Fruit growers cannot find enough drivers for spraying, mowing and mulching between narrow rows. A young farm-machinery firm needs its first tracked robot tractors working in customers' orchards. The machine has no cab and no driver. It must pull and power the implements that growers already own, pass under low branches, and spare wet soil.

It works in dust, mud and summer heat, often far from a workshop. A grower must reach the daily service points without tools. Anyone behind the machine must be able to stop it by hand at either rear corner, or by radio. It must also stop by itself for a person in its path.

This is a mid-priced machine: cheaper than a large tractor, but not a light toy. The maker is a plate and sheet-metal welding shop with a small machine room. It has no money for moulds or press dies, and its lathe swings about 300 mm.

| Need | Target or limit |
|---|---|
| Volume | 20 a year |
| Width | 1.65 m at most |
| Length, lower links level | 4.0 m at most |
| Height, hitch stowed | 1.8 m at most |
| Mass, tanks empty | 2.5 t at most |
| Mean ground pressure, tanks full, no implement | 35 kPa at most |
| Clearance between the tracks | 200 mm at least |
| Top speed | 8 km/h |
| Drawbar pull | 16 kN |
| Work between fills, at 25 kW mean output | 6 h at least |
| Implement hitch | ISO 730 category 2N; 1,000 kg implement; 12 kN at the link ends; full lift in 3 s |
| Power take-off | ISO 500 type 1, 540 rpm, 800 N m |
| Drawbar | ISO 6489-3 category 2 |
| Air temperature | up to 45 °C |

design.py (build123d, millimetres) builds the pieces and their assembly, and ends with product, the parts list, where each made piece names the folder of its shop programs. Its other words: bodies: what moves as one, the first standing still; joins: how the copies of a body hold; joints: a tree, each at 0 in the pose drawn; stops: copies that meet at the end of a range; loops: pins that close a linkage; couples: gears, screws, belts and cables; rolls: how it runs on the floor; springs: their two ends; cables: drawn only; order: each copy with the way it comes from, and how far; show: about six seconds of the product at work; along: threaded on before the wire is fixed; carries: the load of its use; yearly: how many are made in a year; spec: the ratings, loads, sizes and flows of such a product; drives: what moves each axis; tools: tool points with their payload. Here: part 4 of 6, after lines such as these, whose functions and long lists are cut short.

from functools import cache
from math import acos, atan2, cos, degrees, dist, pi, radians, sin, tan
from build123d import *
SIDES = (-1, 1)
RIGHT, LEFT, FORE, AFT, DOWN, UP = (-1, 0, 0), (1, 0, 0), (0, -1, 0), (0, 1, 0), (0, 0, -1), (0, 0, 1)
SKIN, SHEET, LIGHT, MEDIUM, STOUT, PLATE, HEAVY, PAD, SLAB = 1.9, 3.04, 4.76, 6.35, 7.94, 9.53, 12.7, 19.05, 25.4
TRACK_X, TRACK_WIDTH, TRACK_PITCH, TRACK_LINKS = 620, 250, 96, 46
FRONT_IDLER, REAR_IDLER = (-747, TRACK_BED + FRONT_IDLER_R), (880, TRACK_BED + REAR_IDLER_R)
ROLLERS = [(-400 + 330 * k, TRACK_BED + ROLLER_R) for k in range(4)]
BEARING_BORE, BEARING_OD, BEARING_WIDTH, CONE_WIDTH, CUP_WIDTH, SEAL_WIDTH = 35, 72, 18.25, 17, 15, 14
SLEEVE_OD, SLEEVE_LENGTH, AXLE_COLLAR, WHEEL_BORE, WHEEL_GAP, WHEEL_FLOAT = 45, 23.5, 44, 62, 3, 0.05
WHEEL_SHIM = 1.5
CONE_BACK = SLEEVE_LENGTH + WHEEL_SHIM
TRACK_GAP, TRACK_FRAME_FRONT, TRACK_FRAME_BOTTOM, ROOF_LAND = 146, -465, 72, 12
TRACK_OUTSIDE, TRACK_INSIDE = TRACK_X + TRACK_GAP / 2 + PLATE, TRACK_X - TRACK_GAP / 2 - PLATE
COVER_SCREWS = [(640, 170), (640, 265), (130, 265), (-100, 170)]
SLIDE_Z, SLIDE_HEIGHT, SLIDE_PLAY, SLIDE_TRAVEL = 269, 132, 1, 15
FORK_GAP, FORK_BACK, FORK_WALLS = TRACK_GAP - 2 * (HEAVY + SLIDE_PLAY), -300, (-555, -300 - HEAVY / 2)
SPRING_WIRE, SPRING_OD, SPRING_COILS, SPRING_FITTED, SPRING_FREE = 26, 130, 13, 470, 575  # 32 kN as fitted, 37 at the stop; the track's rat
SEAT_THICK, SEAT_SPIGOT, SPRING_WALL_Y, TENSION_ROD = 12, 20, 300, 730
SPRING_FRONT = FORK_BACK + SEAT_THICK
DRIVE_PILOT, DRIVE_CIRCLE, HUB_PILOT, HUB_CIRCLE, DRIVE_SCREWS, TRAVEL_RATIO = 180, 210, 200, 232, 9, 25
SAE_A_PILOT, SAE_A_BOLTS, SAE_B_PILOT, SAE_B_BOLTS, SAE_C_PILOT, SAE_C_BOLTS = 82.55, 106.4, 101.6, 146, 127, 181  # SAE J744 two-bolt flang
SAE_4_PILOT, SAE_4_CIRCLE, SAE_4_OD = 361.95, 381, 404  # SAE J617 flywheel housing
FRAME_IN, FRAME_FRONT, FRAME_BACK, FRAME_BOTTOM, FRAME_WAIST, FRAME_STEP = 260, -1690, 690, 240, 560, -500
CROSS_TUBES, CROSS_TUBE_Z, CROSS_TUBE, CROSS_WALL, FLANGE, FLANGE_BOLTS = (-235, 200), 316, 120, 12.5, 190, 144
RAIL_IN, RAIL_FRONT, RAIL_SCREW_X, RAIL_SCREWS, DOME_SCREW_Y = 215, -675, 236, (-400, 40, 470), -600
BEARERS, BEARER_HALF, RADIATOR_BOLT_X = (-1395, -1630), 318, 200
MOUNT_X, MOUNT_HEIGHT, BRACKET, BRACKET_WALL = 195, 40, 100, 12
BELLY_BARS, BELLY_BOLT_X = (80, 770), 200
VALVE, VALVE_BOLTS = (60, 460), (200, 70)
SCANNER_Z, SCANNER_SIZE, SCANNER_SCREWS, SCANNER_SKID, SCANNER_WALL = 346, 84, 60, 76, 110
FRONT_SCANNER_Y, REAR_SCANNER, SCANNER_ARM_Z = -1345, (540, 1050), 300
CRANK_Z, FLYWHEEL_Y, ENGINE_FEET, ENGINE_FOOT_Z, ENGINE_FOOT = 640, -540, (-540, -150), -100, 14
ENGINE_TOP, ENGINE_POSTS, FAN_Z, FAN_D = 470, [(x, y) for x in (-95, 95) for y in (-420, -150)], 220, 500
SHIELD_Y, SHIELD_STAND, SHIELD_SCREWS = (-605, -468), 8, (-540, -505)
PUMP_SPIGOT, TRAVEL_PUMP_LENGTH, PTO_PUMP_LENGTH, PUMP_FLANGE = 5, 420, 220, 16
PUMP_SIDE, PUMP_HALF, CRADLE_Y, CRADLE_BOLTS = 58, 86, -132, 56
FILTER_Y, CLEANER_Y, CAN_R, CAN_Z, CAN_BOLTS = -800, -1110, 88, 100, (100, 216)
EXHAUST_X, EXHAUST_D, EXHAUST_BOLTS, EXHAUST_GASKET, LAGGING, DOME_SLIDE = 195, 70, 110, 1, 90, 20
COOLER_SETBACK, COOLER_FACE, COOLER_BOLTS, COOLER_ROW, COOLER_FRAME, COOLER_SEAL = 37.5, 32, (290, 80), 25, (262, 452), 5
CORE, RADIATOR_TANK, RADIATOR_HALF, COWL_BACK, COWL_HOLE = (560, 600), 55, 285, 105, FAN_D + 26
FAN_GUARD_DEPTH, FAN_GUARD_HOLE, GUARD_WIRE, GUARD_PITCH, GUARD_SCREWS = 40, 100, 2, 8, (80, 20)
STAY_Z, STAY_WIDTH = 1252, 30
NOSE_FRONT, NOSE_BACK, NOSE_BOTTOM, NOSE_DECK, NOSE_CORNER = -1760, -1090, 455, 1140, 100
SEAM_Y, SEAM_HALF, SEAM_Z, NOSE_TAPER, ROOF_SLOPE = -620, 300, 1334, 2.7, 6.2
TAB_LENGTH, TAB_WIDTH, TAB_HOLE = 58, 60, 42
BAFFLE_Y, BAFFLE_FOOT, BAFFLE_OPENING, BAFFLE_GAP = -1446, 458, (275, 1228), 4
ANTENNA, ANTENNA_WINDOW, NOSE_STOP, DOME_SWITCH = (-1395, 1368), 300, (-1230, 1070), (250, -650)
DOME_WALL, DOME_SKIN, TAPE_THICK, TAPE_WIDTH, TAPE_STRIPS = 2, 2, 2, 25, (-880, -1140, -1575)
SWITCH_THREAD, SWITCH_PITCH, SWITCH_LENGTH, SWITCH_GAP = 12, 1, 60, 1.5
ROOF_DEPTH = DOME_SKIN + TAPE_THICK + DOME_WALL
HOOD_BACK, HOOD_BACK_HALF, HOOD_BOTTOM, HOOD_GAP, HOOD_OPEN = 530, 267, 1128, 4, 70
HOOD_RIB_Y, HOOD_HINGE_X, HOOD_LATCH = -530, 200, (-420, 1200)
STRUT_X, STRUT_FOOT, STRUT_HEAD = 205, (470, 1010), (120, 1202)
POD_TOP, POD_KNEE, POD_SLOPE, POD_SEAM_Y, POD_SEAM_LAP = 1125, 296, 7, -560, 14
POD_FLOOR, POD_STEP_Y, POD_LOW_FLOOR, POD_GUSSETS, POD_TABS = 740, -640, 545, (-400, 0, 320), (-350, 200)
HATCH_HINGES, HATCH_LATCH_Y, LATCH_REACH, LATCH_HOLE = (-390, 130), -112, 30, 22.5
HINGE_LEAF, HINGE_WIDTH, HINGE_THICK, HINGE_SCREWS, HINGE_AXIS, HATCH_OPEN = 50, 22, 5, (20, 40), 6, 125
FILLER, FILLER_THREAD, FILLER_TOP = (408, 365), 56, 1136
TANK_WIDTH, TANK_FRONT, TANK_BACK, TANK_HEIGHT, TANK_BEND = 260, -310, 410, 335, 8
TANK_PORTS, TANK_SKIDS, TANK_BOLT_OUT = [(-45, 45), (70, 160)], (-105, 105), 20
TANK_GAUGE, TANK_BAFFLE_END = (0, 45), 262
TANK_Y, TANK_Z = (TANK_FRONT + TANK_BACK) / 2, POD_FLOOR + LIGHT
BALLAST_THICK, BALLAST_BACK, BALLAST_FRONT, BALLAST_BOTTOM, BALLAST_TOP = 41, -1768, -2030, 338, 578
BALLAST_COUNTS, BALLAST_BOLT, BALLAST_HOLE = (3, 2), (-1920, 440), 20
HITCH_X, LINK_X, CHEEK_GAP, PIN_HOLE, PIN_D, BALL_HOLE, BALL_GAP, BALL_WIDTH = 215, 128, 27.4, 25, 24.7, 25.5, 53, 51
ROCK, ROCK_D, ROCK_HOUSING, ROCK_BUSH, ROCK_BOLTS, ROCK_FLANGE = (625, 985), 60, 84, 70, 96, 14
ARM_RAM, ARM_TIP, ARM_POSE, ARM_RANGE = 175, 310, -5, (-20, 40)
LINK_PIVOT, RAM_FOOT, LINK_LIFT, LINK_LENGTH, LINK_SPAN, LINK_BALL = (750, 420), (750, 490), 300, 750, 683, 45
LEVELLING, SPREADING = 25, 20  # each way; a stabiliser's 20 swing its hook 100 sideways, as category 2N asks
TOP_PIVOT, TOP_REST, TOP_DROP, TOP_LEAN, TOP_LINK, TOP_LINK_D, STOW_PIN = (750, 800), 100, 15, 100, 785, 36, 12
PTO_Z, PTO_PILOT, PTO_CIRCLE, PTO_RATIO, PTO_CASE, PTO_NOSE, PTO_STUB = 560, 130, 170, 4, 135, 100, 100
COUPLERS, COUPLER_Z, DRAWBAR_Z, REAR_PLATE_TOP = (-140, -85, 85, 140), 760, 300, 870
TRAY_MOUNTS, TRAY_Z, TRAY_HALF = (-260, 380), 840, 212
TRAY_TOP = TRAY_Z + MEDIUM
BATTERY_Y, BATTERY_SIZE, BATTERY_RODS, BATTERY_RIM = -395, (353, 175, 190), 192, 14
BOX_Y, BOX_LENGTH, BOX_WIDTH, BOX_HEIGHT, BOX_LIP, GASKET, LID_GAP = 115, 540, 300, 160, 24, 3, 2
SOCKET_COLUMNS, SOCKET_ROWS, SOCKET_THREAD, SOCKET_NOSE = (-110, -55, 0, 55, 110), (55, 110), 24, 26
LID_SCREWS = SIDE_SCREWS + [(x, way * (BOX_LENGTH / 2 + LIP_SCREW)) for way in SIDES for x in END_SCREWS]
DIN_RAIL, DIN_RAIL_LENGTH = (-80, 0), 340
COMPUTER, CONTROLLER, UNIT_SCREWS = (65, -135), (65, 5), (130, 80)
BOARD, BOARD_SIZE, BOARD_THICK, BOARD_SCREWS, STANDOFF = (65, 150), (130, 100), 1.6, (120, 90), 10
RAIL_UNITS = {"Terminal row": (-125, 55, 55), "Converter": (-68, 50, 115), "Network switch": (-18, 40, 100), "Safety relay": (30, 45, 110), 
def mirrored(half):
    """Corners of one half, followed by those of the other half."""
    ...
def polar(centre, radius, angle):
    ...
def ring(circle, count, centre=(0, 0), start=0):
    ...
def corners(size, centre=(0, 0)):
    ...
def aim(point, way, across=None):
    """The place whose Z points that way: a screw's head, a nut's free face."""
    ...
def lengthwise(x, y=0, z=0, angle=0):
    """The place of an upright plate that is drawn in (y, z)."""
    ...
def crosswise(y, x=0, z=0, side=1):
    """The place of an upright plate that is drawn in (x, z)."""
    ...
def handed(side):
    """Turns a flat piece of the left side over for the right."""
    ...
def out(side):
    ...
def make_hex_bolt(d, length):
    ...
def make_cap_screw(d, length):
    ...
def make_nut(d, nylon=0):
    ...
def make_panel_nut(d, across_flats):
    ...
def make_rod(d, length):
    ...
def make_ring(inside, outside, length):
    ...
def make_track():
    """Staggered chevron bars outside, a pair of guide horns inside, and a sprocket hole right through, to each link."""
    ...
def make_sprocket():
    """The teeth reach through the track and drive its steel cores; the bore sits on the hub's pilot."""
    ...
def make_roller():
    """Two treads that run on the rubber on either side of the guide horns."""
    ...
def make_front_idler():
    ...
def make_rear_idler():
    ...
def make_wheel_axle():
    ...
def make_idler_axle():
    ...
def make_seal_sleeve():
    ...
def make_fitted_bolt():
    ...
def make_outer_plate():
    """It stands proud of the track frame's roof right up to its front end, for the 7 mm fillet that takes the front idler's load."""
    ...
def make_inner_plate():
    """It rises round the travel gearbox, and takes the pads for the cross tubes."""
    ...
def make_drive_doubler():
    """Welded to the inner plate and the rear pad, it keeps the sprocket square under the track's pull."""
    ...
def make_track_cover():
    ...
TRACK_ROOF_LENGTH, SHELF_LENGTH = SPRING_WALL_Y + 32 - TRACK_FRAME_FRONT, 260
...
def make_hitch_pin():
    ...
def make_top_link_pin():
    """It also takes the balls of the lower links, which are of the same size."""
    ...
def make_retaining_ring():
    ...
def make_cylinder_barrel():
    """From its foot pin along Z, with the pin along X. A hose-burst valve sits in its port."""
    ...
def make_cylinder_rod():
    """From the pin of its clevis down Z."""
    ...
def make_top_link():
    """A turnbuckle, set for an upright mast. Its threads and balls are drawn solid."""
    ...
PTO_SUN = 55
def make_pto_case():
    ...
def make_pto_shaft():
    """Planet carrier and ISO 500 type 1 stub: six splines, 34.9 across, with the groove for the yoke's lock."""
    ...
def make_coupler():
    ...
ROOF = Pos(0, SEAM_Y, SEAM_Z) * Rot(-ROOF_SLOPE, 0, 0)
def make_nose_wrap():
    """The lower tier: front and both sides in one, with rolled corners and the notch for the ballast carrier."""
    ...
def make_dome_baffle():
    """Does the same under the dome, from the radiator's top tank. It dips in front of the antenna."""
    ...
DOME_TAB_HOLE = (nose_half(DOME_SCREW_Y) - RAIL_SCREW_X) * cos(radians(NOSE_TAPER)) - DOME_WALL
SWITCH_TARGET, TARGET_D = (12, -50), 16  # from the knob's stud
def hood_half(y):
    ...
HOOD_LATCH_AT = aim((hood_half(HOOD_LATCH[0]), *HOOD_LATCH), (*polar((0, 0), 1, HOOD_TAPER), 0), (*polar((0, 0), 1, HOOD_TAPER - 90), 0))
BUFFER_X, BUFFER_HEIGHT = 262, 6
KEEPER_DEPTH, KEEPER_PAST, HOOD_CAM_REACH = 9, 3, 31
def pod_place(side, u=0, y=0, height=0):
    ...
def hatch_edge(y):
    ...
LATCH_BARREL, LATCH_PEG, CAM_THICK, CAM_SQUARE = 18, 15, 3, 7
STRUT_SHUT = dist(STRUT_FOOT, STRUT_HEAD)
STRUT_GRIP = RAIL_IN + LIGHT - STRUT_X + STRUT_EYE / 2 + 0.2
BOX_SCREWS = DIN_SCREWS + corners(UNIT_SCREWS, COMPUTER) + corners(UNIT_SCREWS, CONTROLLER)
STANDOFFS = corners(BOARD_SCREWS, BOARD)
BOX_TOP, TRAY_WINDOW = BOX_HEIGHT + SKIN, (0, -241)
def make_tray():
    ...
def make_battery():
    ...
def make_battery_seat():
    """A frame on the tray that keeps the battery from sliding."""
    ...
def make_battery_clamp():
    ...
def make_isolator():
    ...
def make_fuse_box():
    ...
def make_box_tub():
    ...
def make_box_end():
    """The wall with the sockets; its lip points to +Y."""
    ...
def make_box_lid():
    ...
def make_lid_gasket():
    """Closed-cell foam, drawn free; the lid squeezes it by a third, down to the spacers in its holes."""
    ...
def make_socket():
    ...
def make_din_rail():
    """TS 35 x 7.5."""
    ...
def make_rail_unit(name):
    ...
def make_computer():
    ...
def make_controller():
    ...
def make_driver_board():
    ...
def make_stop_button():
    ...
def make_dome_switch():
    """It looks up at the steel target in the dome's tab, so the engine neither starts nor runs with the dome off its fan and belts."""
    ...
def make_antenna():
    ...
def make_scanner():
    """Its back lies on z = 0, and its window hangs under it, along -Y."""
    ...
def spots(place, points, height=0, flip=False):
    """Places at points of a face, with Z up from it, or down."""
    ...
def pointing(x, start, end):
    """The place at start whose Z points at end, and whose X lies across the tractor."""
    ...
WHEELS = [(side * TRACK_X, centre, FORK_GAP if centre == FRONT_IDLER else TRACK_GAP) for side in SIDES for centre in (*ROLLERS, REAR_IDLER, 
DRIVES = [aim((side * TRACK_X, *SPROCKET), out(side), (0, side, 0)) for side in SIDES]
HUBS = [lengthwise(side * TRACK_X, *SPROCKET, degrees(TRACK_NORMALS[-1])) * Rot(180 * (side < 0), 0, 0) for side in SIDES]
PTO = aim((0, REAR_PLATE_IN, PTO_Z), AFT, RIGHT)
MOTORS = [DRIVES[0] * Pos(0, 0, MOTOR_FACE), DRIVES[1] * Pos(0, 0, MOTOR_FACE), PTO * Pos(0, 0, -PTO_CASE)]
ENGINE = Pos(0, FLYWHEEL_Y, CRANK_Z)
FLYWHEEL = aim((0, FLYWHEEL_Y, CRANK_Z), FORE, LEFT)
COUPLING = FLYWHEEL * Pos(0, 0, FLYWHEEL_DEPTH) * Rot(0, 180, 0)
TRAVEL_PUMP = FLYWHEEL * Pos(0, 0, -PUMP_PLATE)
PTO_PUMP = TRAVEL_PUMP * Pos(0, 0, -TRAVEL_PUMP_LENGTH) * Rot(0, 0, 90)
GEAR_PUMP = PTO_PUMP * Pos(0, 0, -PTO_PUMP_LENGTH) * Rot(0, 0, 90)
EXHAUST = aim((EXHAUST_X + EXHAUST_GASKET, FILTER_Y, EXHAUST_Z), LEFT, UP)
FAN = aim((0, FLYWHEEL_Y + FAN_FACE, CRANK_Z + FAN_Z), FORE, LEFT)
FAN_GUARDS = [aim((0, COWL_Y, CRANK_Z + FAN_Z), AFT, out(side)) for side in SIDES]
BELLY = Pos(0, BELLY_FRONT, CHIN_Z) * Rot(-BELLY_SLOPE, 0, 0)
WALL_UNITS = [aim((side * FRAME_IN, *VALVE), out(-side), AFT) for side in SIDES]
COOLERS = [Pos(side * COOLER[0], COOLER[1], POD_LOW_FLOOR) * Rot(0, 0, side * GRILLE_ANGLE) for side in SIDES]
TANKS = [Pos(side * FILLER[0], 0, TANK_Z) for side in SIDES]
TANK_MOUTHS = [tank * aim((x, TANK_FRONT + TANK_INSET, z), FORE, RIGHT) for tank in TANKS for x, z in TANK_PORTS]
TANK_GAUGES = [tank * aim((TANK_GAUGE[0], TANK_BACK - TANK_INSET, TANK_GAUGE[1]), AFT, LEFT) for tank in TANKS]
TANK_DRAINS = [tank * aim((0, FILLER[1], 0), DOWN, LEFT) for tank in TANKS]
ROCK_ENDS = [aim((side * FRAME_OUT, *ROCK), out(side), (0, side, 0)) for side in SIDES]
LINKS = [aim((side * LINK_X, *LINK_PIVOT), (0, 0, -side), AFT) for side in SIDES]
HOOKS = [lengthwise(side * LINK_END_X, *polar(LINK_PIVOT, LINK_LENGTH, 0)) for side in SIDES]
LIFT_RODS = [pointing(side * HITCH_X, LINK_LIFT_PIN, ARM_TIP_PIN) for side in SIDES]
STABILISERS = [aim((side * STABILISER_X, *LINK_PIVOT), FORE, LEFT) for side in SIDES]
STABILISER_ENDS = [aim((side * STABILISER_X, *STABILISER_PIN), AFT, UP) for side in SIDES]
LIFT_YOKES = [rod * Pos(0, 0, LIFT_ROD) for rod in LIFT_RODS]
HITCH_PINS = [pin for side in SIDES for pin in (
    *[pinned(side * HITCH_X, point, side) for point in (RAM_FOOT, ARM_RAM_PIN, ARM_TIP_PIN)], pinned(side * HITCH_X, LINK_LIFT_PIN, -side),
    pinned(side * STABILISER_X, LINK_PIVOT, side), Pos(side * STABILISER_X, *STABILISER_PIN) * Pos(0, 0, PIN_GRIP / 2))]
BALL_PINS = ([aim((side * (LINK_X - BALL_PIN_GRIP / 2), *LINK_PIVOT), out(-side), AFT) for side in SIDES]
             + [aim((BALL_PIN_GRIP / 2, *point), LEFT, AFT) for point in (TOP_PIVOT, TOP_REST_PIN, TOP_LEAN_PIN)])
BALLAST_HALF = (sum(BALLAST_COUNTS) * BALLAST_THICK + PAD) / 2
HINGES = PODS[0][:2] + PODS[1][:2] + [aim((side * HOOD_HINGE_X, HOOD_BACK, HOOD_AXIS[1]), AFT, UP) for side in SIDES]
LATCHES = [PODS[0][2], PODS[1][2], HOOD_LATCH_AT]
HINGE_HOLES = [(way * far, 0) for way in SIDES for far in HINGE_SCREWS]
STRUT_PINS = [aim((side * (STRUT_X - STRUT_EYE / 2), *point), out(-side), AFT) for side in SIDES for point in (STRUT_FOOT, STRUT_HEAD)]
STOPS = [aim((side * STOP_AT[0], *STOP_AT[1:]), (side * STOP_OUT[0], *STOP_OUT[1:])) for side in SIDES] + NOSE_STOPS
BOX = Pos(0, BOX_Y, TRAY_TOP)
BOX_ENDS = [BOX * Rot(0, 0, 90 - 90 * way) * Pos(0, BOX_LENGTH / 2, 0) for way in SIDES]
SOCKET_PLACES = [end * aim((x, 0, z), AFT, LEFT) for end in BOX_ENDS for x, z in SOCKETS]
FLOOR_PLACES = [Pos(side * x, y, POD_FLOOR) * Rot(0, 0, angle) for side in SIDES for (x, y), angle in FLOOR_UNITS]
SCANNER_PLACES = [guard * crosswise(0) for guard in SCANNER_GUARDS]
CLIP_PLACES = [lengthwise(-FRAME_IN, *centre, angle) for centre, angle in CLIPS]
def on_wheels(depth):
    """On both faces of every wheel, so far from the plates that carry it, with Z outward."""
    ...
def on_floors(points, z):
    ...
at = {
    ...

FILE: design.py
    **{f"{name.title()} window trim": [lengthwise(side * (FRAME_IN + PLATE / 2), *FRAME_WINDOWS[name][0]) for side in SIDES] for name in TRIMMED},
    "Cable clip": CLIP_PLACES,
    "Clip screw, thread lock": [clip * Pos(CLIP_REACH, 0, 2) for clip in CLIP_PLACES],
    "Belly plate": [BELLY * Pos(0, 0, -LIGHT / 2)],
    "Belly bolt, thread lock": spots(BELLY, [(side * BELLY_BOLT_X, y) for side in SIDES for y in BELLY_BARS], -LIGHT, flip=True),
    "Ballast weight": [lengthwise((k + 0.5) * BALLAST_THICK + PAD * (k >= BALLAST_COUNTS[0]) - BALLAST_HALF) for k in range(sum(BALLAST_COUNTS))],
    "Ballast bolt": [aim((-BALLAST_HALF, *BALLAST_BOLT), RIGHT)],
    "Ballast nut": [aim((BALLAST_HALF, *BALLAST_BOLT), LEFT)],

    "Inner plate": [lengthwise(side * (TRACK_INSIDE + PLATE / 2)) for side in SIDES],
    "Outer plate": [lengthwise(side * (TRACK_OUTSIDE - PLATE / 2)) for side in SIDES],
    "Track roof": [Pos(side * TRACK_X, TRACK_FRAME_FRONT + TRACK_ROOF_LENGTH / 2, SLIDE_Z + (SLIDE_HEIGHT + PLATE) / 2 + SLIDE_PLAY) for side in SIDES],
    "Slide shelf": [Pos(side * TRACK_X, TRACK_FRAME_FRONT + SHELF_LENGTH / 2, SLIDE_Z - (SLIDE_HEIGHT + PLATE) / 2 - SLIDE_PLAY) for side in SIDES],
    "Spring wall": [crosswise(SPRING_WALL_Y + PAD / 2, side * TRACK_X, SLIDE_Z) for side in SIDES],
    "Track pad": [lengthwise(side * (TRACK_INSIDE - PAD / 2), y, CROSS_TUBE_Z) for side in SIDES for y in CROSS_TUBES],
    "Drive doubler": [lengthwise(side * (TRACK_INSIDE - HEAVY / 2)) for side in SIDES],
    "Scanner arm": [Pos(0, 0, SCANNER_ARM_Z) * handed(side) for side in SIDES],
    "Track frame bolt, thread lock": [aim((side * TUBE_HALF, *p), out(-side)) for side in SIDES for y in CROSS_TUBES for p in corners((FLANGE_BOLTS, FLANGE_BOLTS), (y, CROSS_TUBE_Z))],
    "Track cover": [lengthwise(side * (TRACK_OUTSIDE + LIGHT / 2)) for side in SIDES],
    "Cover bolt, thread lock": [aim((side * (TRACK_OUTSIDE + LIGHT), *p), out(side)) for side in SIDES for p in COVER_SCREWS],
    "Fork arm": [lengthwise(side * TRACK_X + way * (FORK_GAP + HEAVY) / 2) for side in SIDES for way in SIDES],
    "Fork wall": [crosswise(y, side * TRACK_X, SLIDE_Z) for side in SIDES for y in FORK_WALLS],
    "Spring seat": [aim((side * TRACK_X, y, SLIDE_Z), way) for side in SIDES for y, way in ((FORK_BACK, AFT), (SPRING_FRONT + SPRING_FITTED + SEAT_THICK, FORE))],
    "Recoil spring": [aim((side * TRACK_X, SPRING_FRONT, SLIDE_Z), AFT) for side in SIDES],
    "Tension rod": [aim((side * TRACK_X, FORK_BACK - 45, SLIDE_Z), FORE) for side in SIDES],
    "Stop nut, thread lock": [aim((side * TRACK_X, y, SLIDE_Z), way) for side in SIDES for y, way in ((FORK_BACK - HEAVY, FORE), (SPRING_FRONT + SEAT_SPIGOT + SLIDE_TRAVEL, AFT))],
    "Tension nut": [aim((side * TRACK_X, y, SLIDE_Z), way) for side in SIDES
                    for y, way in ((SPRING_FRONT + SPRING_FITTED + SEAT_THICK, AFT), (SPRING_WALL_Y, FORE), (SPRING_WALL_Y + PAD, AFT))],
    "Roller": [lengthwise(side * TRACK_X, *centre) for side in SIDES for centre in ROLLERS],
    "Rear idler": [lengthwise(side * TRACK_X, *REAR_IDLER) for side in SIDES],
    "Front idler": [lengthwise(side * TRACK_X, *FRONT_IDLER) for side in SIDES],
    "Wheel axle": [lengthwise(x, *centre) for x, centre, gap in WHEELS if gap == TRACK_GAP],
    "Idler axle": [lengthwise(side * TRACK_X, *FRONT_IDLER) for side in SIDES],

    "Setting shim": on_wheels(lambda gap: CONE_BACK + CONE_WIDTH + WHEEL_SHIM),
    "Bearing inner ring": on_wheels(lambda gap: CONE_BACK + CONE_WIDTH),
    "Bearing outer ring": on_wheels(lambda gap: CONE_BACK + BEARING_WIDTH + WHEEL_FLOAT),
    "Packing shim": on_wheels(lambda gap: CONE_BACK),
    "Face seal hub ring": on_wheels(lambda gap: WHEEL_GAP + 1 + SEAL_WIDTH),
    "Face seal shaft ring": on_wheels(lambda gap: WHEEL_GAP + 1 + SEAL_WIDTH),
    "Seal sleeve": on_wheels(lambda gap: SLEEVE_LENGTH),
    "Axle bolt, thread lock": on_wheels(lambda gap: -PLATE if gap == TRACK_GAP else -HEAVY),
    "Gearbox spindle": DRIVES,
    "Gearbox hub": HUBS,
    "Gearbox sun shaft": [drive * Pos(0, 0, MOTOR_FACE + 10) for drive in DRIVES],
    "Gearbox screw, thread lock": [p for drive in DRIVES for p in spots(drive, ring(DRIVE_CIRCLE, DRIVE_SCREWS, start=90), SPINDLE_FACE - PLATE - HEAVY, flip=True)],
    "Sprocket": HUBS,
    "Sprocket screw": [p for hub in HUBS for p in spots(hub, ring(HUB_CIRCLE, DRIVE_SCREWS), SLAB / 2)],
    "Travel motor case": MOTORS[:2],
    "Travel motor rotor": MOTORS[:2],
    "SAE B screw": [p for flange in (*MOTORS, PTO_PUMP) for p in spots(flange, ring(SAE_B_BOLTS, 2), -PUMP_FLANGE, flip=True)],
    "Rubber track": [lengthwise(side * TRACK_X) for side in SIDES],

    "Rubber mount": (on_floors([(MOUNT_X, FLYWHEEL_Y + y) for y in ENGINE_FEET], CRANK_Z + ENGINE_FOOT_Z - MOUNT_HEIGHT) + on_floors([(MOUNT_X, CRADLE_Y)], CRADLE_Z - MOUNT_HEIGHT)
                     + on_floors([(MOUNT_X, y) for y in TRAY_MOUNTS], TRAY_Z - MOUNT_HEIGHT)),
    "Engine": [ENGINE],
    "Engine bolt, thread lock": on_floors([(MOUNT_X, FLYWHEEL_Y + y) for y in ENGINE_FEET], CRANK_Z + ENGINE_FOOT_Z + ENGINE_FOOT) + on_floors([(MOUNT_X, CRADLE_Y)], CRADLE_Z + HEAVY),
    "Heat shield": [ENGINE],
    "Shield screw, ceramic thread lock": [ENGINE * aim((SHIELD_X - SKIN, y, MANIFOLD[1]), RIGHT) for y in SHIELD_SCREWS],
    "Fan": [FAN],
    "Fan bolt": spots(FAN, ring(FAN_CIRCLE, 4, start=45), 5),
    "Coupling": [COUPLING],
    "Coupling screw": spots(COUPLING, ring(COUPLING_CIRCLE, COUPLING_SCREWS), 8),
    "Pump plate": [FLYWHEEL],
    "Pump plate screw": spots(FLYWHEEL, ring(SAE_4_CIRCLE, 12, start=15), -PUMP_PLATE, flip=True),
    "Travel pump": [TRAVEL_PUMP],
    "SAE C screw": spots(TRAVEL_PUMP, ring(SAE_C_BOLTS, 2), -PUMP_FLANGE, flip=True),
    "Pump cradle": [Pos(0, CRADLE_Y, CRADLE_Z + HEAVY / 2)],
    "Cradle bolt, thread lock": spots(Pos(0, CRADLE_Y, CRADLE_Z), ring(CRADLE_BOLTS, 2), flip=True),
    "PTO pump": [PTO_PUMP],
    "Gear pump": [GEAR_PUMP],
    "Gear pump screw": spots(GEAR_PUMP, ring(SAE_A_BOLTS, 2), -PUMP_FLANGE, flip=True),
    "Radiator": [Pos(0, BEARERS[0], RADIATOR_Z)],
    "Radiator bolt, thread lock": spots(Pos(0, BEARERS[0], FRAME_WAIST), mirrored([(RADIATOR_BOLT_X, 0)]), flip=True),
    "Fan guard": FAN_GUARDS,
    "Guard screw, thread lock": [guard * aim((RADIATOR_HALF + GUARD_WIRE, way * GUARD_SCREWS[0], -GUARD_SCREWS[1]), LEFT) for guard in FAN_GUARDS for way in SIDES],
    "Dome baffle": [crosswise(RADIATOR_FRONT - SHEET / 2)],
    "Radiator stay": on_floors([(RADIATOR_BOLT_X, 0)], 0),
    "Stay bolt": on_floors([(RADIATOR_BOLT_X, BEARERS[1])], RADIATOR_Z + LIGHT),
    "Stay nut": spots(Pos(0, BEARERS[1], FRAME_WAIST), mirrored([(RADIATOR_BOLT_X, 0)]), flip=True),
    "Stay screw, thread lock": [aim((side * RADIATOR_BOLT_X, RADIATOR_FRONT - SHEET - LIGHT, STAY_Z), FORE) for side in SIDES],
    "Engine shelf": [Pos(0, 0, SHELF_Z + STOUT / 2)],
    "Shelf bolt, thread lock": spots(ENGINE, ENGINE_POSTS, ENGINE_TOP + STOUT),
    "Particulate filter": [Pos(0, FILTER_Y, SHELF_Z + STOUT)],
    "Air cleaner": [Pos(0, CLEANER_Y, SHELF_Z + STOUT)],
    "Cleaner elbow": [Pos(0, CLEANER_Y, SHELF_Z + STOUT)],
    "Saddle bolt, thread lock": spots(Location(), CAN_HOLES, SHELF_Z + STOUT + 4),
    "Exhaust pipe": [EXHAUST * Pos(0, 0, 1)],
    "Exhaust flange": [EXHAUST * Pos(0, 0, STOUT / 2)],
    "Exhaust gasket": [EXHAUST * Pos(0, 0, -EXHAUST_GASKET / 2)],
    "Exhaust lagging": [EXHAUST * Pos(0, 0, 20)],
    "Exhaust screw, ceramic thread lock": spots(EXHAUST, ring(EXHAUST_BOLTS, 2, start=90), STOUT),
    "Charge filter": WALL_UNITS[:1],
    "Valve block": WALL_UNITS[1:],
    "Valve bolt": [p for unit in WALL_UNITS for p in spots(unit, corners(VALVE_BOLTS), -PLATE, flip=True)],
    "Oil cooler": COOLERS,
    "Cooler seal": [cooler * crosswise(-COOLER_FACE - COOLER_SEAL / 2, z=COOLER_MIDDLE) for cooler in COOLERS],
    "Cooler bolt, thread lock": on_floors(COOLER_HOLES, POD_LOW_FLOOR + 5),
    "Tank tub": [tank * Pos(0, TANK_Y, 0) for tank in TANKS],
    "Tank front": [tank * crosswise(TANK_FRONT + TANK_INSET + SHEET / 2) for tank in TANKS],
    "Tank back": [tank * crosswise(TANK_BACK - TANK_INSET - SHEET / 2) for tank in TANKS],
    "Tank baffle": [tank * lengthwise(0, TANK_BAFFLE_END - TANK_BAFFLE / 2, (TANK_HEIGHT + SHEET) / 2) for tank in TANKS],
    "Tank side": [tank * lengthwise(TANK_WIDTH / 2 - 3 - SHEET / 2, TANK_Y, (TANK_HEIGHT + SHEET) / 2) for tank in TANKS],
    "Tank skid": [p for tank in TANKS for p in spots(tank, [(x, TANK_Y) for x in TANK_SKIDS], -LIGHT / 2)],
    "Tank boss": [boss for k in (0, 1) for boss in (*TANK_MOUTHS[2 * k:2 * k + 2], TANK_GAUGES[k], TANK_DRAINS[k])],
    "Tank gauge": [boss * Pos(0, 0, 18) for boss in TANK_GAUGES],
    "Drain plug": [boss * Pos(0, 0, 18) for boss in TANK_DRAINS],
    "Fuel stem": [mouth * Pos(0, 0, 18) for mouth in TANK_MOUTHS[:2]],
    "Suction elbow": [TANK_MOUTHS[2] * Pos(0, 0, 18)],
    "Oil stem": [TANK_MOUTHS[3] * Pos(0, 0, 18)],
    "Filler neck": on_floors([FILLER], NECK_Z),
    "Filler cap": on_floors([FILLER], NECK_Z + NECK_HEIGHT),
    "Tank bolt, thread lock": on_floors(TANK_HOLES, TANK_Z),
    **{name: [place] for name, place in zip(("Fuel filter", "Horn", "Fuel pump", "Return filter", "Fuse box", "Isolator"), FLOOR_PLACES)},
    "Foot screw, thread lock": on_floors(FLOOR_UNIT_HOLES, POD_FLOOR + 4),

    "PTO gearbox case": [PTO],
    "PTO shaft": [PTO],
    "PTO sun shaft": [PTO * Pos(0, 0, 10 - PTO_CASE)],
    "PTO bolt": spots(PTO, ring(PTO_CIRCLE, 6), HEAVY),
    "PTO motor case": MOTORS[2:],
    "PTO motor rotor": MOTORS[2:],
    "Hose coupler": [aim((x, FRAME_BACK, COUPLER_Z), AFT) for x in COUPLERS],
    "Coupler nut": [aim((x, REAR_PLATE_IN, COUPLER_Z), FORE) for x in COUPLERS],
    "Rockshaft": [lengthwise(0, *ROCK)],
    "Lift arm": [lengthwise(side * HITCH_X, *ROCK, ARM_POSE) for side in SIDES],
    "Rock bearing": ROCK_ENDS,
    "Rock bush": ROCK_ENDS,
    "Grease nipple": [end * aim(NIPPLE_SEAT, AFT) for end in ROCK_ENDS],
    "Rock bearing bolt": [p for end in ROCK_ENDS for p in spots(end, corners((ROCK_BOLTS, ROCK_BOLTS)), ROCK_FLANGE)],
    "Sensor magnet": [aim((ROCK_HALF - MAGNET_POCKET[1], *ROCK), LEFT)],
    "Angle sensor": [ROCK_ENDS[1] * Pos(0, 0, ROCK_FLANGE)],
    "Sensor screw": spots(ROCK_ENDS[1], SENSOR_SCREWS, ROCK_FLANGE + 4),
    "Cylinder barrel": [pointing(side * HITCH_X, RAM_FOOT, ARM_RAM_PIN) for side in SIDES],
    "Cylinder rod": [pointing(side * HITCH_X, RAM_FOOT, ARM_RAM_PIN) * Pos(0, 0, RAM_NOW) for side in SIDES],
    "Lower link": LINKS,
    "Link lug": LINKS,
    "Ball end": [lengthwise(side * LINK_X, *LINK_PIVOT) for side in SIDES],
    "Link ball": [lengthwise(side * LINK_X, *LINK_PIVOT) for side in SIDES],
    "Hook end": HOOKS,
    "Hook latch": HOOKS,
    "Lift rod yoke": LIFT_YOKES,
    "Lift rod head": [yoke * Pos(0, 0, -LIFT_CROSS) for yoke in LIFT_YOKES],
    "Lift rod sleeve": [yoke * Pos(0, 0, -LIFT_CROSS) for yoke in LIFT_YOKES],
    "Lift rod screw": LIFT_RODS,
    "Stabiliser yoke": [yoke for ends in zip(STABILISERS, STABILISER_ENDS) for yoke in ends],
    "Stabiliser head": [yoke * Pos(0, 0, -STABILISER_CROSS) for yoke in STABILISERS],
    "Stabiliser sleeve": [yoke * Pos(0, 0, -STABILISER_CROSS) for yoke in STABILISERS],
    "Stabiliser screw": [yoke * Pos(0, 0, -STABILISER_CROSS) for yoke in STABILISER_ENDS],
    "Hitch pin": HITCH_PINS,
    "Top link": [pointing(0, TOP_PIVOT, polar(TOP_PIVOT, TOP_LINK, -TOP_DROP))],
    "Top link pin": BALL_PINS,
    "Stow pin": [aim((BALL_PIN_GRIP / 2, *STOW_AT), LEFT, AFT)],
    "Shim ring": [pin * Pos(0, 0, -grip - SHIM) for pins, grip in ((HITCH_PINS, PIN_GRIP), (BALL_PINS, BALL_PIN_GRIP)) for pin in pins],
    "Retaining ring": [pin * Pos(0, 0, pin_groove(grip)[0] + (GROOVE_WIDTH - RING_THICK) / 2) for pins, grip in ((HITCH_PINS, PIN_GRIP), (BALL_PINS, BALL_PIN_GRIP)) for pin in pins],

    "Tray": [Pos(0, 0, TRAY_Z + MEDIUM / 2)],
    "Tray bolt, thread lock": on_floors([(MOUNT_X, y) for y in TRAY_MOUNTS], TRAY_TOP),
    "Battery": [Pos(0, BATTERY_Y, TRAY_TOP)],
    "Battery seat": [Pos(0, BATTERY_Y, TRAY_TOP + MEDIUM / 2)],
    "Battery rod": on_floors([(BATTERY_RODS, BATTERY_Y)], TRAY_Z + 215),
    "Rod nut": spots(Pos(0, BATTERY_Y, TRAY_Z), mirrored([(BATTERY_RODS, 0)]), flip=True),
    "Battery clamp": [Pos(0, BATTERY_Y, TRAY_TOP + BATTERY_SIZE[2] + MEDIUM / 2)],
    "Battery nut": on_floors([(BATTERY_RODS, BATTERY_Y)], TRAY_TOP + BATTERY_SIZE[2] + MEDIUM),
    "Box tub": [BOX],
    "Box end": BOX_ENDS,
    "Socket": SOCKET_PLACES,
    "Socket nut": [socket * Pos(0, 0, -SKIN) * Rot(180, 0, 0) for socket in SOCKET_PLACES],
    "DIN rail": spots(BOX, [DIN_RAIL], SKIN),
    **{name: spots(BOX, [(DIN_RAIL[0], y)], SKIN) for name, (y, _, _) in RAIL_UNITS.items()},
    "Navigation computer": spots(BOX, [COMPUTER], SKIN),
    "Machine controller": spots(BOX, [CONTROLLER], SKIN),
    "Box screw, thread lock": spots(BOX, BOX_SCREWS[:2], SKIN + 1) + spots(BOX, BOX_SCREWS[2:], SKIN + 3),
    "Standoff": spots(BOX, STANDOFFS),
    "Driver board": spots(BOX, [BOARD], STANDOFF),
    "Board screw": spots(BOX, STANDOFFS, STANDOFF + BOARD_THICK),
    "Lid gasket": [BOX * Pos(0, 0, BOX_TOP + LID_GAP / 2)],
    "Lid spacer": spots(BOX, LID_SCREWS, BOX_TOP),
    "Box lid": [BOX * Pos(0, 0, BOX_TOP + LID_GAP + SKIN / 2)],
    "Lid screw": spots(BOX, LID_SCREWS, BOX_TOP + LID_GAP + SKIN),
    "Laser scanner": SCANNER_PLACES,
    "Scanner screw": [p for scanner in SCANNER_PLACES for p in spots(scanner, ring(SCANNER_SCREWS, 2), -MEDIUM, flip=True)],
    "Stop button": STOPS,
    "Dome switch": [Pos(-DOME_SWITCH[0], DOME_SWITCH[1], RAIL_Z + PLATE - SWITCH_GAP)],
    "Switch nut": [aim((-DOME_SWITCH[0], DOME_SWITCH[1], RAIL_Z), DOWN)],
    "Antenna": [Pos(0, *ANTENNA)],
    "Panel nut": [p * Pos(0, 0, -SKIN) * Rot(180, 0, 0) for p in (*LATCHES, *STOPS)] + [aim((0, ANTENNA[0], ANTENNA[1] - SHEET), DOWN)],

    "Nose wrap": [Location()],
    "Nose deck": [Pos(0, 0, NOSE_DECK - SKIN / 2)],
    "Nose baffle": [crosswise(BAFFLE_Y, side=side) for side in SIDES],
    "Dome wrap": [Location()],
    "Dome top": [ROOF * Pos(0, -SEAM_Y, DOME_WALL / 2 - ROOF_DEPTH)],
    "Dome tape": [ROOF * Pos(0, -SEAM_Y, -DOME_SKIN - TAPE_THICK / 2)],
    "Dome skin": [ROOF * Pos(0, -SEAM_Y, -DOME_SKIN / 2)],
    "Antenna bracket": [Location()],
    "Dome hook": [lengthwise(0)],
    "Nose tab": [Pos(side * nose_tab_x(y), y, RADIATOR_Z + STOUT / 2) * Rot(0, 0, side * NOSE_TAPER) * handed(side) * Pos(TAB_HOLE, 0, 0) for side in SIDES for y in BEARERS],
    "Nose bolt, thread lock": [aim((side * nose_tab_x(y), y, FRAME_WAIST), DOWN) for side in SIDES for y in BEARERS],
    "Dome tab": [Pos(side * RAIL_SCREW_X, DOME_SCREW_Y, POD_TOP - SKIN + LIGHT / 2) * Rot(0, 0, side * NOSE_TAPER) * handed(side) * Pos(DOME_TAB_HOLE, 0, 0) for side in SIDES],
    "Switch target": [Pos(-RAIL_SCREW_X, DOME_SCREW_Y, POD_TOP - SKIN) * Rot(0, 0, -NOSE_TAPER) * Pos(-SWITCH_TARGET[0], SWITCH_TARGET[1], 0)],
    "Dome knob": on_floors([(RAIL_SCREW_X, DOME_SCREW_Y)], POD_TOP - SKIN + LIGHT),
    **{f"{hand} {name}": [Location()] for hand in ("Right", "Left") for name in ("pod side", "shoulder", "pod top")},
    "Shoulder top": [pod_place(side, height=-SKIN / 2) * handed(side) for side in SIDES],
    "Pod tab": [Pos(side * x, y, POD_FLOOR + STOUT / 2) * Rot(0, 0, side * POD_TAPER) * handed(side) * Pos(TAB_HOLE, 0, 0) for side in SIDES for x, y in POD_TAB_HOLES],
    "Pod floor bolt, thread lock": [place * Rot(180, 0, 0) for place in on_floors(POD_TAB_HOLES, POD_FLOOR - MEDIUM)],
    "Pod rail bolt, thread lock": on_floors([(RAIL_SCREW_X, y) for y in RAIL_SCREWS], POD_TOP),
    "Hatch ledge": [pod_place(side, hatch_edge(HATCH_LATCH_Y) + 4, HATCH_LATCH_Y, -SKIN - LIGHT / 2) * Rot(0, 0, side * POD_TAPER) for side in SIDES],
    "Hatch": [pod_place(side, height=-SKIN / 2) * handed(side) for side in SIDES],
    "Hinge fixed leaf": HINGES,
    "Hinge moving leaf": HINGES,
    "Hinge screw": [p for hinge in HINGES for p in spots(hinge, HINGE_HOLES, HINGE_THICK)],
    "Clinch nut": [p for hinge in HINGES[:4] for p in spots(hinge, HINGE_HOLES, -SKIN, flip=True)] + spots(BOX, LID_SCREWS, BOX_HEIGHT, flip=True),
    "Latch housing": LATCHES,
    "Latch knob": LATCHES,
    "Latch cam": LATCHES[:2],
    "Hood cam": [HOOD_LATCH_AT * Pos(0, 0, -LATCH_BARREL - 0.2 - SHEET / 2)],
    "Cam screw": [latch * Pos(0, 0, -LATCH_BARREL - 0.2 - cam) * Rot(180, 0, 0) for latch, cam in zip(LATCHES, (CAM_THICK, CAM_THICK, SHEET))],
    "Hood": [Location()],
    "Hood end": [crosswise(HOOD_BACK - LIGHT / 2)],
    "Hood rib": [crosswise(HOOD_RIB_Y)],
    "Hood stringer": [lengthwise(side * (RAIL_IN + LIGHT / 2)) for side in SIDES],
    "Hood keeper": [crosswise(HOOD_LATCH[0] + KEEPER_PAST, hood_half(HOOD_LATCH[0]), POD_TOP)],
    "Hood buffer": on_floors([(BUFFER_X, HOOD_RIB_Y)], POD_TOP + BUFFER_HEIGHT),
    "Gas strut tube": [pointing(side * STRUT_X, STRUT_FOOT, STRUT_HEAD) * Pos(0, 0, STRUT_SHUT) for side in SIDES],
    "Gas strut rod": [pointing(side * STRUT_X, STRUT_FOOT, STRUT_HEAD) for side in SIDES],
    "Strut pin": STRUT_PINS,
    "E-clip": [pin * Pos(0, 0, -STRUT_GRIP - 0.72) for pin in STRUT_PINS],
}

if __name__ == "__main__":
    assembly = Compound(children=[
        *[place * make_frame_side() for place in at["Frame side"]],  # Frame side
        *[place * make_frame_floor() for place in at["Frame floor"]],  # Frame floor
        *[place * make_front_plate() for place in at["Front plate"]],  # Front plate
        *[place * make_rear_plate() for place in at["Rear plate"]],  # Rear plate
        *[place * make_cross_tube() for place in at["Cross tube"]],  # Cross tube
        *[place * make_tube_flange() for place in at["Tube flange"]],  # Tube flange
        *[place * make_top_rail() for place in at["Top rail"]],  # Top rail
        *[place * make_bulkhead() for place in at["Bulkhead"]],  # Bulkhead
        *[place * make_mount_bracket() for place in at["Mount bracket"]],  # Mount bracket
        *[place * make_nose_bearer() for place in at["Nose bearer"]],  # Nose bearer
        *[place * make_belly_bar() for place in at["Belly bar"]],  # Belly bar
        *[place * make_chin_baffle() for place in at["Chin baffle"]],  # Chin baffle
        *[place * make_scanner_guard() for place in at["Scanner guard"]],  # Scanner guard
        *[place * make_right_pod_floor() for place in at["Right pod floor"]],  # Right pod floor
        *[place * make_left_pod_floor() for place in at["Left pod floor"]],  # Left pod floor
        *[place * make_pod_gusset() for place in at["Pod gusset"]],  # Pod gusset
        *[place * make_strut_lug() for place in at["Strut lug"]],  # Strut lug
        *[place * make_ballast_arm() for place in at["Ballast arm"]],  # Ballast arm
        *[place * make_ballast_beam() for place in at["Ballast beam"]],  # Ballast beam
        *[place * make_ballast_web() for place in at["Ballast web"]],  # Ballast web
        *[place * make_hitch_lug() for place in at["Hitch lug"]],  # Hitch lug
        *[place * make_cylinder_lug() for place in at["Cylinder lug"]],  # Cylinder lug
        *[place * make_stabiliser_lug() for place in at["Stabiliser lug"]],  # Stabiliser lug
        *[place * make_hitch_beam() for place in at["Hitch beam"]],  # Hitch beam
        *[place * make_top_link_lug() for place in at["Top link lug"]],  # Top link lug
        *[place * make_drawbar() for place in at["Drawbar"]],  # Drawbar
        *[place * make_pto_guard() for place in at["PTO guard"]],  # PTO guard
        *[place * make_grommet(PLATE) for place in at["Loom grommet"]],  # Loom grommet
        *[place * make_grommet(HEAVY) for place in at["Hose grommet"]],  # Hose grommet
        *[place * make_grommet(LIGHT) for place in at["Chin grommet"]],  # Chin grommet
        *[place * make_edge_trim("pod") for place in at["Pod window trim"]],  # Pod window trim
        *[place * make_edge_trim("motor") for place in at["Motor window trim"]],  # Motor window trim
        *[place * make_cable_clip() for place in at["Cable clip"]],  # Cable clip
        *[place * make_cap_screw(6, 12) for place in at["Clip screw, thread lock"]],  # Clip screw, thread lock
        *[place * make_belly_plate() for place in at["Belly plate"]],  # Belly plate
        *[place * make_hex_bolt(10, 20) for place in at["Belly bolt, thread lock"]],  # Belly bolt, thread lock
        *[place * make_ballast_weight() for place in at["Ballast weight"]],  # Ballast weight
        *[place * make_hex_bolt(16, 250) for place in at["Ballast bolt"]],  # Ballast bolt
        *[place * make_nut(16, 4.8) for place in at["Ballast nut"]],  # Ballast nut
        *[place * make_inner_plate() for place in at["Inner plate"]],  # Inner plate
        *[place * make_outer_plate() for place in at["Outer plate"]],  # Outer plate
        *[place * make_track_roof() for place in at["Track roof"]],  # Track roof
        *[place * make_slide_shelf() for place in at["Slide shelf"]],  # Slide shelf
        *[place * make_spring_wall() for place in at["Spring wall"]],  # Spring wall
        *[place * make_track_pad() for place in at["Track pad"]],  # Track pad
        *[place * make_drive_doubler() for place in at["Drive doubler"]],  # Drive doubler
        *[place * make_scanner_arm() for place in at["Scanner arm"]],  # Scanner arm
        *[place * make_hex_bolt(16, 35) for place in at["Track frame bolt, thread lock"]],  # Track frame bolt, thread lock
        *[place * make_track_cover() for place in at["Track cover"]],  # Track cover
        *[place * make_hex_bolt(8, 16) for place in at["Cover bolt, thread lock"]],  # Cover bolt, thread lock
        *[place * make_fork_arm() for place in at["Fork arm"]],  # Fork arm
        *[place * make_fork_wall() for place in at["Fork wall"]],  # Fork wall
        *[place * make_spring_seat() for place in at["Spring seat"]],  # Spring seat
        *[place * make_recoil_spring() for place in at["Recoil spring"]],  # Recoil spring
        *[place * make_rod(24, TENSION_ROD) for place in at["Tension rod"]],  # Tension rod
        *[place * make_nut(24) for place in at["Stop nut, thread lock"]],  # Stop nut, thread lock
        *[place * make_nut(24) for place in at["Tension nut"]],  # Tension nut
        *[place * make_roller() for place in at["Roller"]],  # Roller
        *[place * make_rear_idler() for place in at["Rear idler"]],  # Rear idler
        *[place * make_front_idler() for place in at["Front idler"]],  # Front idler
        *[place * make_wheel_axle() for place in at["Wheel axle"]],  # Wheel axle
        *[place * make_idler_axle() for place in at["Idler axle"]],  # Idler axle
        *[place * make_ring(BEARING_BORE, SLEEVE_OD, WHEEL_SHIM) for place in at["Setting shim"]],  # Setting shim
        *[place * make_ring(BEARING_BORE, SLEEVE_OD, WHEEL_SHIM) for place in at["Packing shim"]],  # Packing shim
        *[place * make_ring(BEARING_BORE, 53.4, CONE_WIDTH) for place in at["Bearing inner ring"]],  # Bearing inner ring

        *[place * make_ring(53.5, BEARING_OD, CUP_WIDTH) for place in at["Bearing outer ring"]],  # Bearing outer ring
        *[place * make_ring(58, BEARING_OD, SEAL_WIDTH) for place in at["Face seal hub ring"]],  # Face seal hub ring
        *[place * make_ring(SLEEVE_OD - 0.02, 57.9, SEAL_WIDTH) for place in at["Face seal shaft ring"]],  # Face seal shaft ring
        *[place * make_seal_sleeve() for place in at["Seal sleeve"]],  # Seal sleeve
        *[place * make_fitted_bolt() for place in at["Axle bolt, thread lock"]],  # Axle bolt, thread lock
        *[place * make_gearbox_spindle() for place in at["Gearbox spindle"]],  # Gearbox spindle
        *[place * make_gearbox_hub() for place in at["Gearbox hub"]],  # Gearbox hub
        *[place * make_sun_shaft(TRAVEL_SUN) for place in at["Gearbox sun shaft"]],  # Gearbox sun shaft
        *[place * make_cap_screw(14, 45) for place in at["Gearbox screw, thread lock"]],  # Gearbox screw, thread lock
        *[place * make_sprocket() for place in at["Sprocket"]],  # Sprocket
        *[place * make_cap_screw(14, 45) for place in at["Sprocket screw"]],  # Sprocket screw
        *[place * make_piston_motor_case() for place in at["Travel motor case"]],  # Travel motor case
        *[place * make_piston_motor_rotor() for place in at["Travel motor rotor"]],  # Travel motor rotor
        *[place * make_cap_screw(12, 35) for place in at["SAE B screw"]],  # SAE B screw
        *[place * make_track() for place in at["Rubber track"]],  # Rubber track
        *[place * make_rubber_mount() for place in at["Rubber mount"]],  # Rubber mount
        *[place * make_engine() for place in at["Engine"]],  # Engine
        *[place * make_hex_bolt(12, 30) for place in at["Engine bolt, thread lock"]],  # Engine bolt, thread lock
        *[place * make_heat_shield() for place in at["Heat shield"]],  # Heat shield
        *[place * make_hex_bolt(8, 12) for place in at["Shield screw, ceramic thread lock"]],  # Shield screw, ceramic thread lock
        *[place * make_fan() for place in at["Fan"]],  # Fan
        *[place * make_hex_bolt(8, 20) for place in at["Fan bolt"]],  # Fan bolt
        *[place * make_coupling() for place in at["Coupling"]],  # Coupling
        *[place * make_cap_screw(10, 25) for place in at["Coupling screw"]],  # Coupling screw
        *[place * make_pump_plate() for place in at["Pump plate"]],  # Pump plate
        *[place * make_cap_screw(10, 40) for place in at["Pump plate screw"]],  # Pump plate screw
        *[place * make_travel_pump() for place in at["Travel pump"]],  # Travel pump
        *[place * make_cap_screw(16, 40) for place in at["SAE C screw"]],  # SAE C screw
        *[place * make_pump_cradle() for place in at["Pump cradle"]],  # Pump cradle
        *[place * make_hex_bolt(10, 30) for place in at["Cradle bolt, thread lock"]],  # Cradle bolt, thread lock
        *[place * make_pto_pump() for place in at["PTO pump"]],  # PTO pump
        *[place * make_gear_pump() for place in at["Gear pump"]],  # Gear pump
        *[place * make_cap_screw(10, 35) for place in at["Gear pump screw"]],  # Gear pump screw
        *[place * make_radiator() for place in at["Radiator"]],  # Radiator
        *[place * make_hex_bolt(10, 25) for place in at["Radiator bolt, thread lock"]],  # Radiator bolt, thread lock
        *[place * make_fan_guard() for place in at["Fan guard"]],  # Fan guard
        *[place * make_hex_bolt(6, 12) for place in at["Guard screw, thread lock"]],  # Guard screw, thread lock
        *[place * make_dome_baffle() for place in at["Dome baffle"]],  # Dome baffle
        *[place * make_radiator_stay() for place in at["Radiator stay"]],  # Radiator stay
        *[place * make_hex_bolt(10, 30) for place in at["Stay bolt"]],  # Stay bolt
        *[place * make_nut(10, 3) for place in at["Stay nut"]],  # Stay nut
        *[place * make_hex_bolt(8, 25) for place in at["Stay screw, thread lock"]],  # Stay screw, thread lock
        *[place * make_engine_shelf() for place in at["Engine shelf"]],  # Engine shelf
        *[place * make_hex_bolt(10, 25) for place in at["Shelf bolt, thread lock"]],  # Shelf bolt, thread lock
        *[place * make_particulate_filter() for place in at["Particulate filter"]],  # Particulate filter
        *[place * make_air_cleaner() for place in at["Air cleaner"]],  # Air cleaner
        *[place * make_cleaner_elbow() for place in at["Cleaner elbow"]],  # Cleaner elbow
        *[place * make_hex_bolt(8, 12) for place in at["Saddle bolt, thread lock"]],  # Saddle bolt, thread lock
        *[place * make_exhaust_pipe() for place in at["Exhaust pipe"]],  # Exhaust pipe
        *[place * make_exhaust_flange() for place in at["Exhaust flange"]],  # Exhaust flange
        *[place * make_exhaust_gasket() for place in at["Exhaust gasket"]],  # Exhaust gasket
        *[place * make_ring(EXHAUST_D, LAGGING, EXHAUST_RUN - 19) for place in at["Exhaust lagging"]],  # Exhaust lagging
        *[place * make_cap_screw(8, 25) for place in at["Exhaust screw, ceramic thread lock"]],  # Exhaust screw, ceramic thread lock
        *[place * make_charge_filter() for place in at["Charge filter"]],  # Charge filter
        *[place * make_valve_block() for place in at["Valve block"]],  # Valve block
        *[place * make_hex_bolt(10, 25) for place in at["Valve bolt"]],  # Valve bolt
        *[place * make_oil_cooler() for place in at["Oil cooler"]],  # Oil cooler
        *[place * make_cooler_seal() for place in at["Cooler seal"]],  # Cooler seal
        *[place * make_hex_bolt(6, 12) for place in at["Cooler bolt, thread lock"]],  # Cooler bolt, thread lock
        *[place * make_tank_tub() for place in at["Tank tub"]],  # Tank tub
        *[place * make_tank_front() for place in at["Tank front"]],  # Tank front
        *[place * make_tank_back() for place in at["Tank back"]],  # Tank back
        *[place * make_tank_baffle() for place in at["Tank baffle"]],  # Tank baffle
        *[place * make_tank_side() for place in at["Tank side"]],  # Tank side
        *[place * make_tank_skid() for place in at["Tank skid"]],  # Tank skid
        *[place * make_tank_boss() for place in at["Tank boss"]],  # Tank boss
        *[place * make_tank_plug(28) for place in at["Tank gauge"]],  # Tank gauge
        *[place * make_tank_plug() for place in at["Drain plug"]],  # Drain plug
        *[place * make_hose_stem(9, 6) for place in at["Fuel stem"]],  # Fuel stem
        *[place * make_suction_elbow() for place in at["Suction elbow"]],  # Suction elbow
        *[place * make_hose_stem(21, 17) for place in at["Oil stem"]],  # Oil stem
        *[place * make_filler_neck() for place in at["Filler neck"]],  # Filler neck
        *[place * make_filler_cap() for place in at["Filler cap"]],  # Filler cap
        *[place * make_hex_bolt(6, 12) for place in at["Tank bolt, thread lock"]],  # Tank bolt, thread lock
        *[place * make_fuel_filter() for place in at["Fuel filter"]],  # Fuel filter
        *[place * make_fuel_pump() for place in at["Fuel pump"]],  # Fuel pump
        *[place * make_fuse_box() for place in at["Fuse box"]],  # Fuse box
        *[place * make_isolator() for place in at["Isolator"]],  # Isolator
        *[place * make_horn() for place in at["Horn"]],  # Horn
        *[place * make_return_filter() for place in at["Return filter"]],  # Return filter
        *[place * make_cap_screw(6, 12) for place in at["Foot screw, thread lock"]],  # Foot screw, thread lock
        *[place * make_pto_case() for place in at["PTO gearbox case"]],  # PTO gearbox case
        *[place * make_pto_shaft() for place in at["PTO shaft"]],  # PTO shaft
        *[place * make_sun_shaft(PTO_SUN) for place in at["PTO sun shaft"]],  # PTO sun shaft
        *[place * make_hex_bolt(12, 30) for place in at["PTO bolt"]],  # PTO bolt
        *[place * make_piston_motor_case() for place in at["PTO motor case"]],  # PTO motor case
        *[place * make_piston_motor_rotor() for place in at["PTO motor rotor"]],  # PTO motor rotor
        *[place * make_coupler() for place in at["Hose coupler"]],  # Hose coupler
        *[place * make_panel_nut(24, 32) for place in at["Coupler nut"]],  # Coupler nut
        *[place * make_rockshaft() for place in at["Rockshaft"]],  # Rockshaft
        *[place * make_lift_arm() for place in at["Lift arm"]],  # Lift arm
        *[place * make_rock_bearing() for place in at["Rock bearing"]],  # Rock bearing
        *[place * make_rock_bush() for place in at["Rock bush"]],  # Rock bush
        *[place * make_grease_nipple() for place in at["Grease nipple"]],  # Grease nipple
        *[place * make_hex_bolt(10, 25) for place in at["Rock bearing bolt"]],  # Rock bearing bolt
        *[place * make_ring(0, *MAGNET_PLUG) for place in at["Sensor magnet"]],  # Sensor magnet
        *[place * make_angle_sensor() for place in at["Angle sensor"]],  # Angle sensor
        *[place * make_cap_screw(5, 12) for place in at["Sensor screw"]],  # Sensor screw
        *[place * make_cylinder_barrel() for place in at["Cylinder barrel"]],  # Cylinder barrel
        *[place * make_cylinder_rod() for place in at["Cylinder rod"]],  # Cylinder rod
        *[place * make_lower_link() for place in at["Lower link"]],  # Lower link
        *[place * make_link_lug() for place in at["Link lug"]],  # Link lug
        *[place * make_ball_end() for place in at["Ball end"]],  # Ball end
        *[place * make_link_ball() for place in at["Link ball"]],  # Link ball
        *[place * make_hook_end() for place in at["Hook end"]],  # Hook end
        *[place * make_hook_latch() for place in at["Hook latch"]],  # Hook latch
        *[place * make_yoke(TOP_FORK) for place in at["Lift rod yoke"]],  # Lift rod yoke
        *[place * make_rod_head() for place in at["Lift rod head"]],  # Lift rod head
        *[place * make_rod_sleeve(LIFT_SLEEVE, LEVELLING) for place in at["Lift rod sleeve"]],  # Lift rod sleeve
        *[place * make_lift_rod_screw() for place in at["Lift rod screw"]],  # Lift rod screw
        *[place * make_yoke(STABILISER_FORK) for place in at["Stabiliser yoke"]],  # Stabiliser yoke
        *[place * make_rod_head() for place in at["Stabiliser head"]],  # Stabiliser head
        *[place * make_rod_sleeve(STABILISER_SLEEVE, SPREADING) for place in at["Stabiliser sleeve"]],  # Stabiliser sleeve
        *[place * make_stabiliser_screw() for place in at["Stabiliser screw"]],  # Stabiliser screw
        *[place * make_hitch_pin() for place in at["Hitch pin"]],  # Hitch pin
        *[place * make_top_link() for place in at["Top link"]],  # Top link
        *[place * make_top_link_pin() for place in at["Top link pin"]],  # Top link pin
        *[place * make_stow_pin() for place in at["Stow pin"]],  # Stow pin
        *[place * make_ring(25, 35, SHIM) for place in at["Shim ring"]],  # Shim ring
        *[place * make_retaining_ring() for place in at["Retaining ring"]],  # Retaining ring
        *[place * make_tray() for place in at["Tray"]],  # Tray
        *[place * make_hex_bolt(12, 25) for place in at["Tray bolt, thread lock"]],  # Tray bolt, thread lock
        *[place * make_battery() for place in at["Battery"]],  # Battery
        *[place * make_battery_seat() for place in at["Battery seat"]],  # Battery seat
        *[place * make_rod(6, 225) for place in at["Battery rod"]],  # Battery rod
        *[place * make_nut(6, 1.8) for place in at["Rod nut"]],  # Rod nut
        *[place * make_battery_clamp() for place in at["Battery clamp"]],  # Battery clamp
        *[place * make_nut(6, 1.8) for place in at["Battery nut"]],  # Battery nut
        *[place * make_box_tub() for place in at["Box tub"]],  # Box tub
        *[place * make_box_end() for place in at["Box end"]],  # Box end
        *[place * make_socket() for place in at["Socket"]],  # Socket
        *[place * make_panel_nut(SOCKET_THREAD, 30) for place in at["Socket nut"]],  # Socket nut
        *[place * make_din_rail() for place in at["DIN rail"]],  # DIN rail
        *[place * make_rail_unit("Terminal row") for place in at["Terminal row"]],  # Terminal row
        *[place * make_rail_unit("Converter") for place in at["Converter"]],  # Converter
        *[place * make_rail_unit("Network switch") for place in at["Network switch"]],  # Network switch
        *[place * make_rail_unit("Safety relay") for place in at["Safety relay"]],  # Safety relay
        *[place * make_rail_unit("Radio receiver") for place in at["Radio receiver"]],  # Radio receiver
        *[place * make_rail_unit("Satellite receiver") for place in at["Satellite receiver"]],  # Satellite receiver
        *[place * make_computer() for place in at["Navigation computer"]],  # Navigation computer
        *[place * make_controller() for place in at["Machine controller"]],  # Machine controller
        *[place * make_cap_screw(5, 12) for place in at["Box screw, thread lock"]],  # Box screw, thread lock
        *[place * make_ring(3, 4.2, STANDOFF) for place in at["Standoff"]],  # Standoff
        *[place * make_driver_board() for place in at["Driver board"]],  # Driver board
        *[place * make_cap_screw(3, 8) for place in at["Board screw"]],  # Board screw
        *[place * make_lid_gasket() for place in at["Lid gasket"]],  # Lid gasket
        *[place * make_ring(5.3, 10, LID_GAP) for place in at["Lid spacer"]],  # Lid spacer
        *[place * make_box_lid() for place in at["Box lid"]],  # Box lid
        *[place * make_cap_screw(5, 10) for place in at["Lid screw"]],  # Lid screw
        *[place * make_scanner() for place in at["Laser scanner"]],  # Laser scanner
        *[place * make_cap_screw(6, 20) for place in at["Scanner screw"]],  # Scanner screw
        *[place * make_stop_button() for place in at["Stop button"]],  # Stop button
        *[place * make_dome_switch() for place in at["Dome switch"]],  # Dome switch
        *[place * make_panel_nut(SWITCH_THREAD, 17) for place in at["Switch nut"]],  # Switch nut
        *[place * make_antenna() for place in at["Antenna"]],  # Antenna
        *[place * make_panel_nut(22, 27) for place in at["Panel nut"]],  # Panel nut
        *[place * make_nose_wrap() for place in at["Nose wrap"]],  # Nose wrap
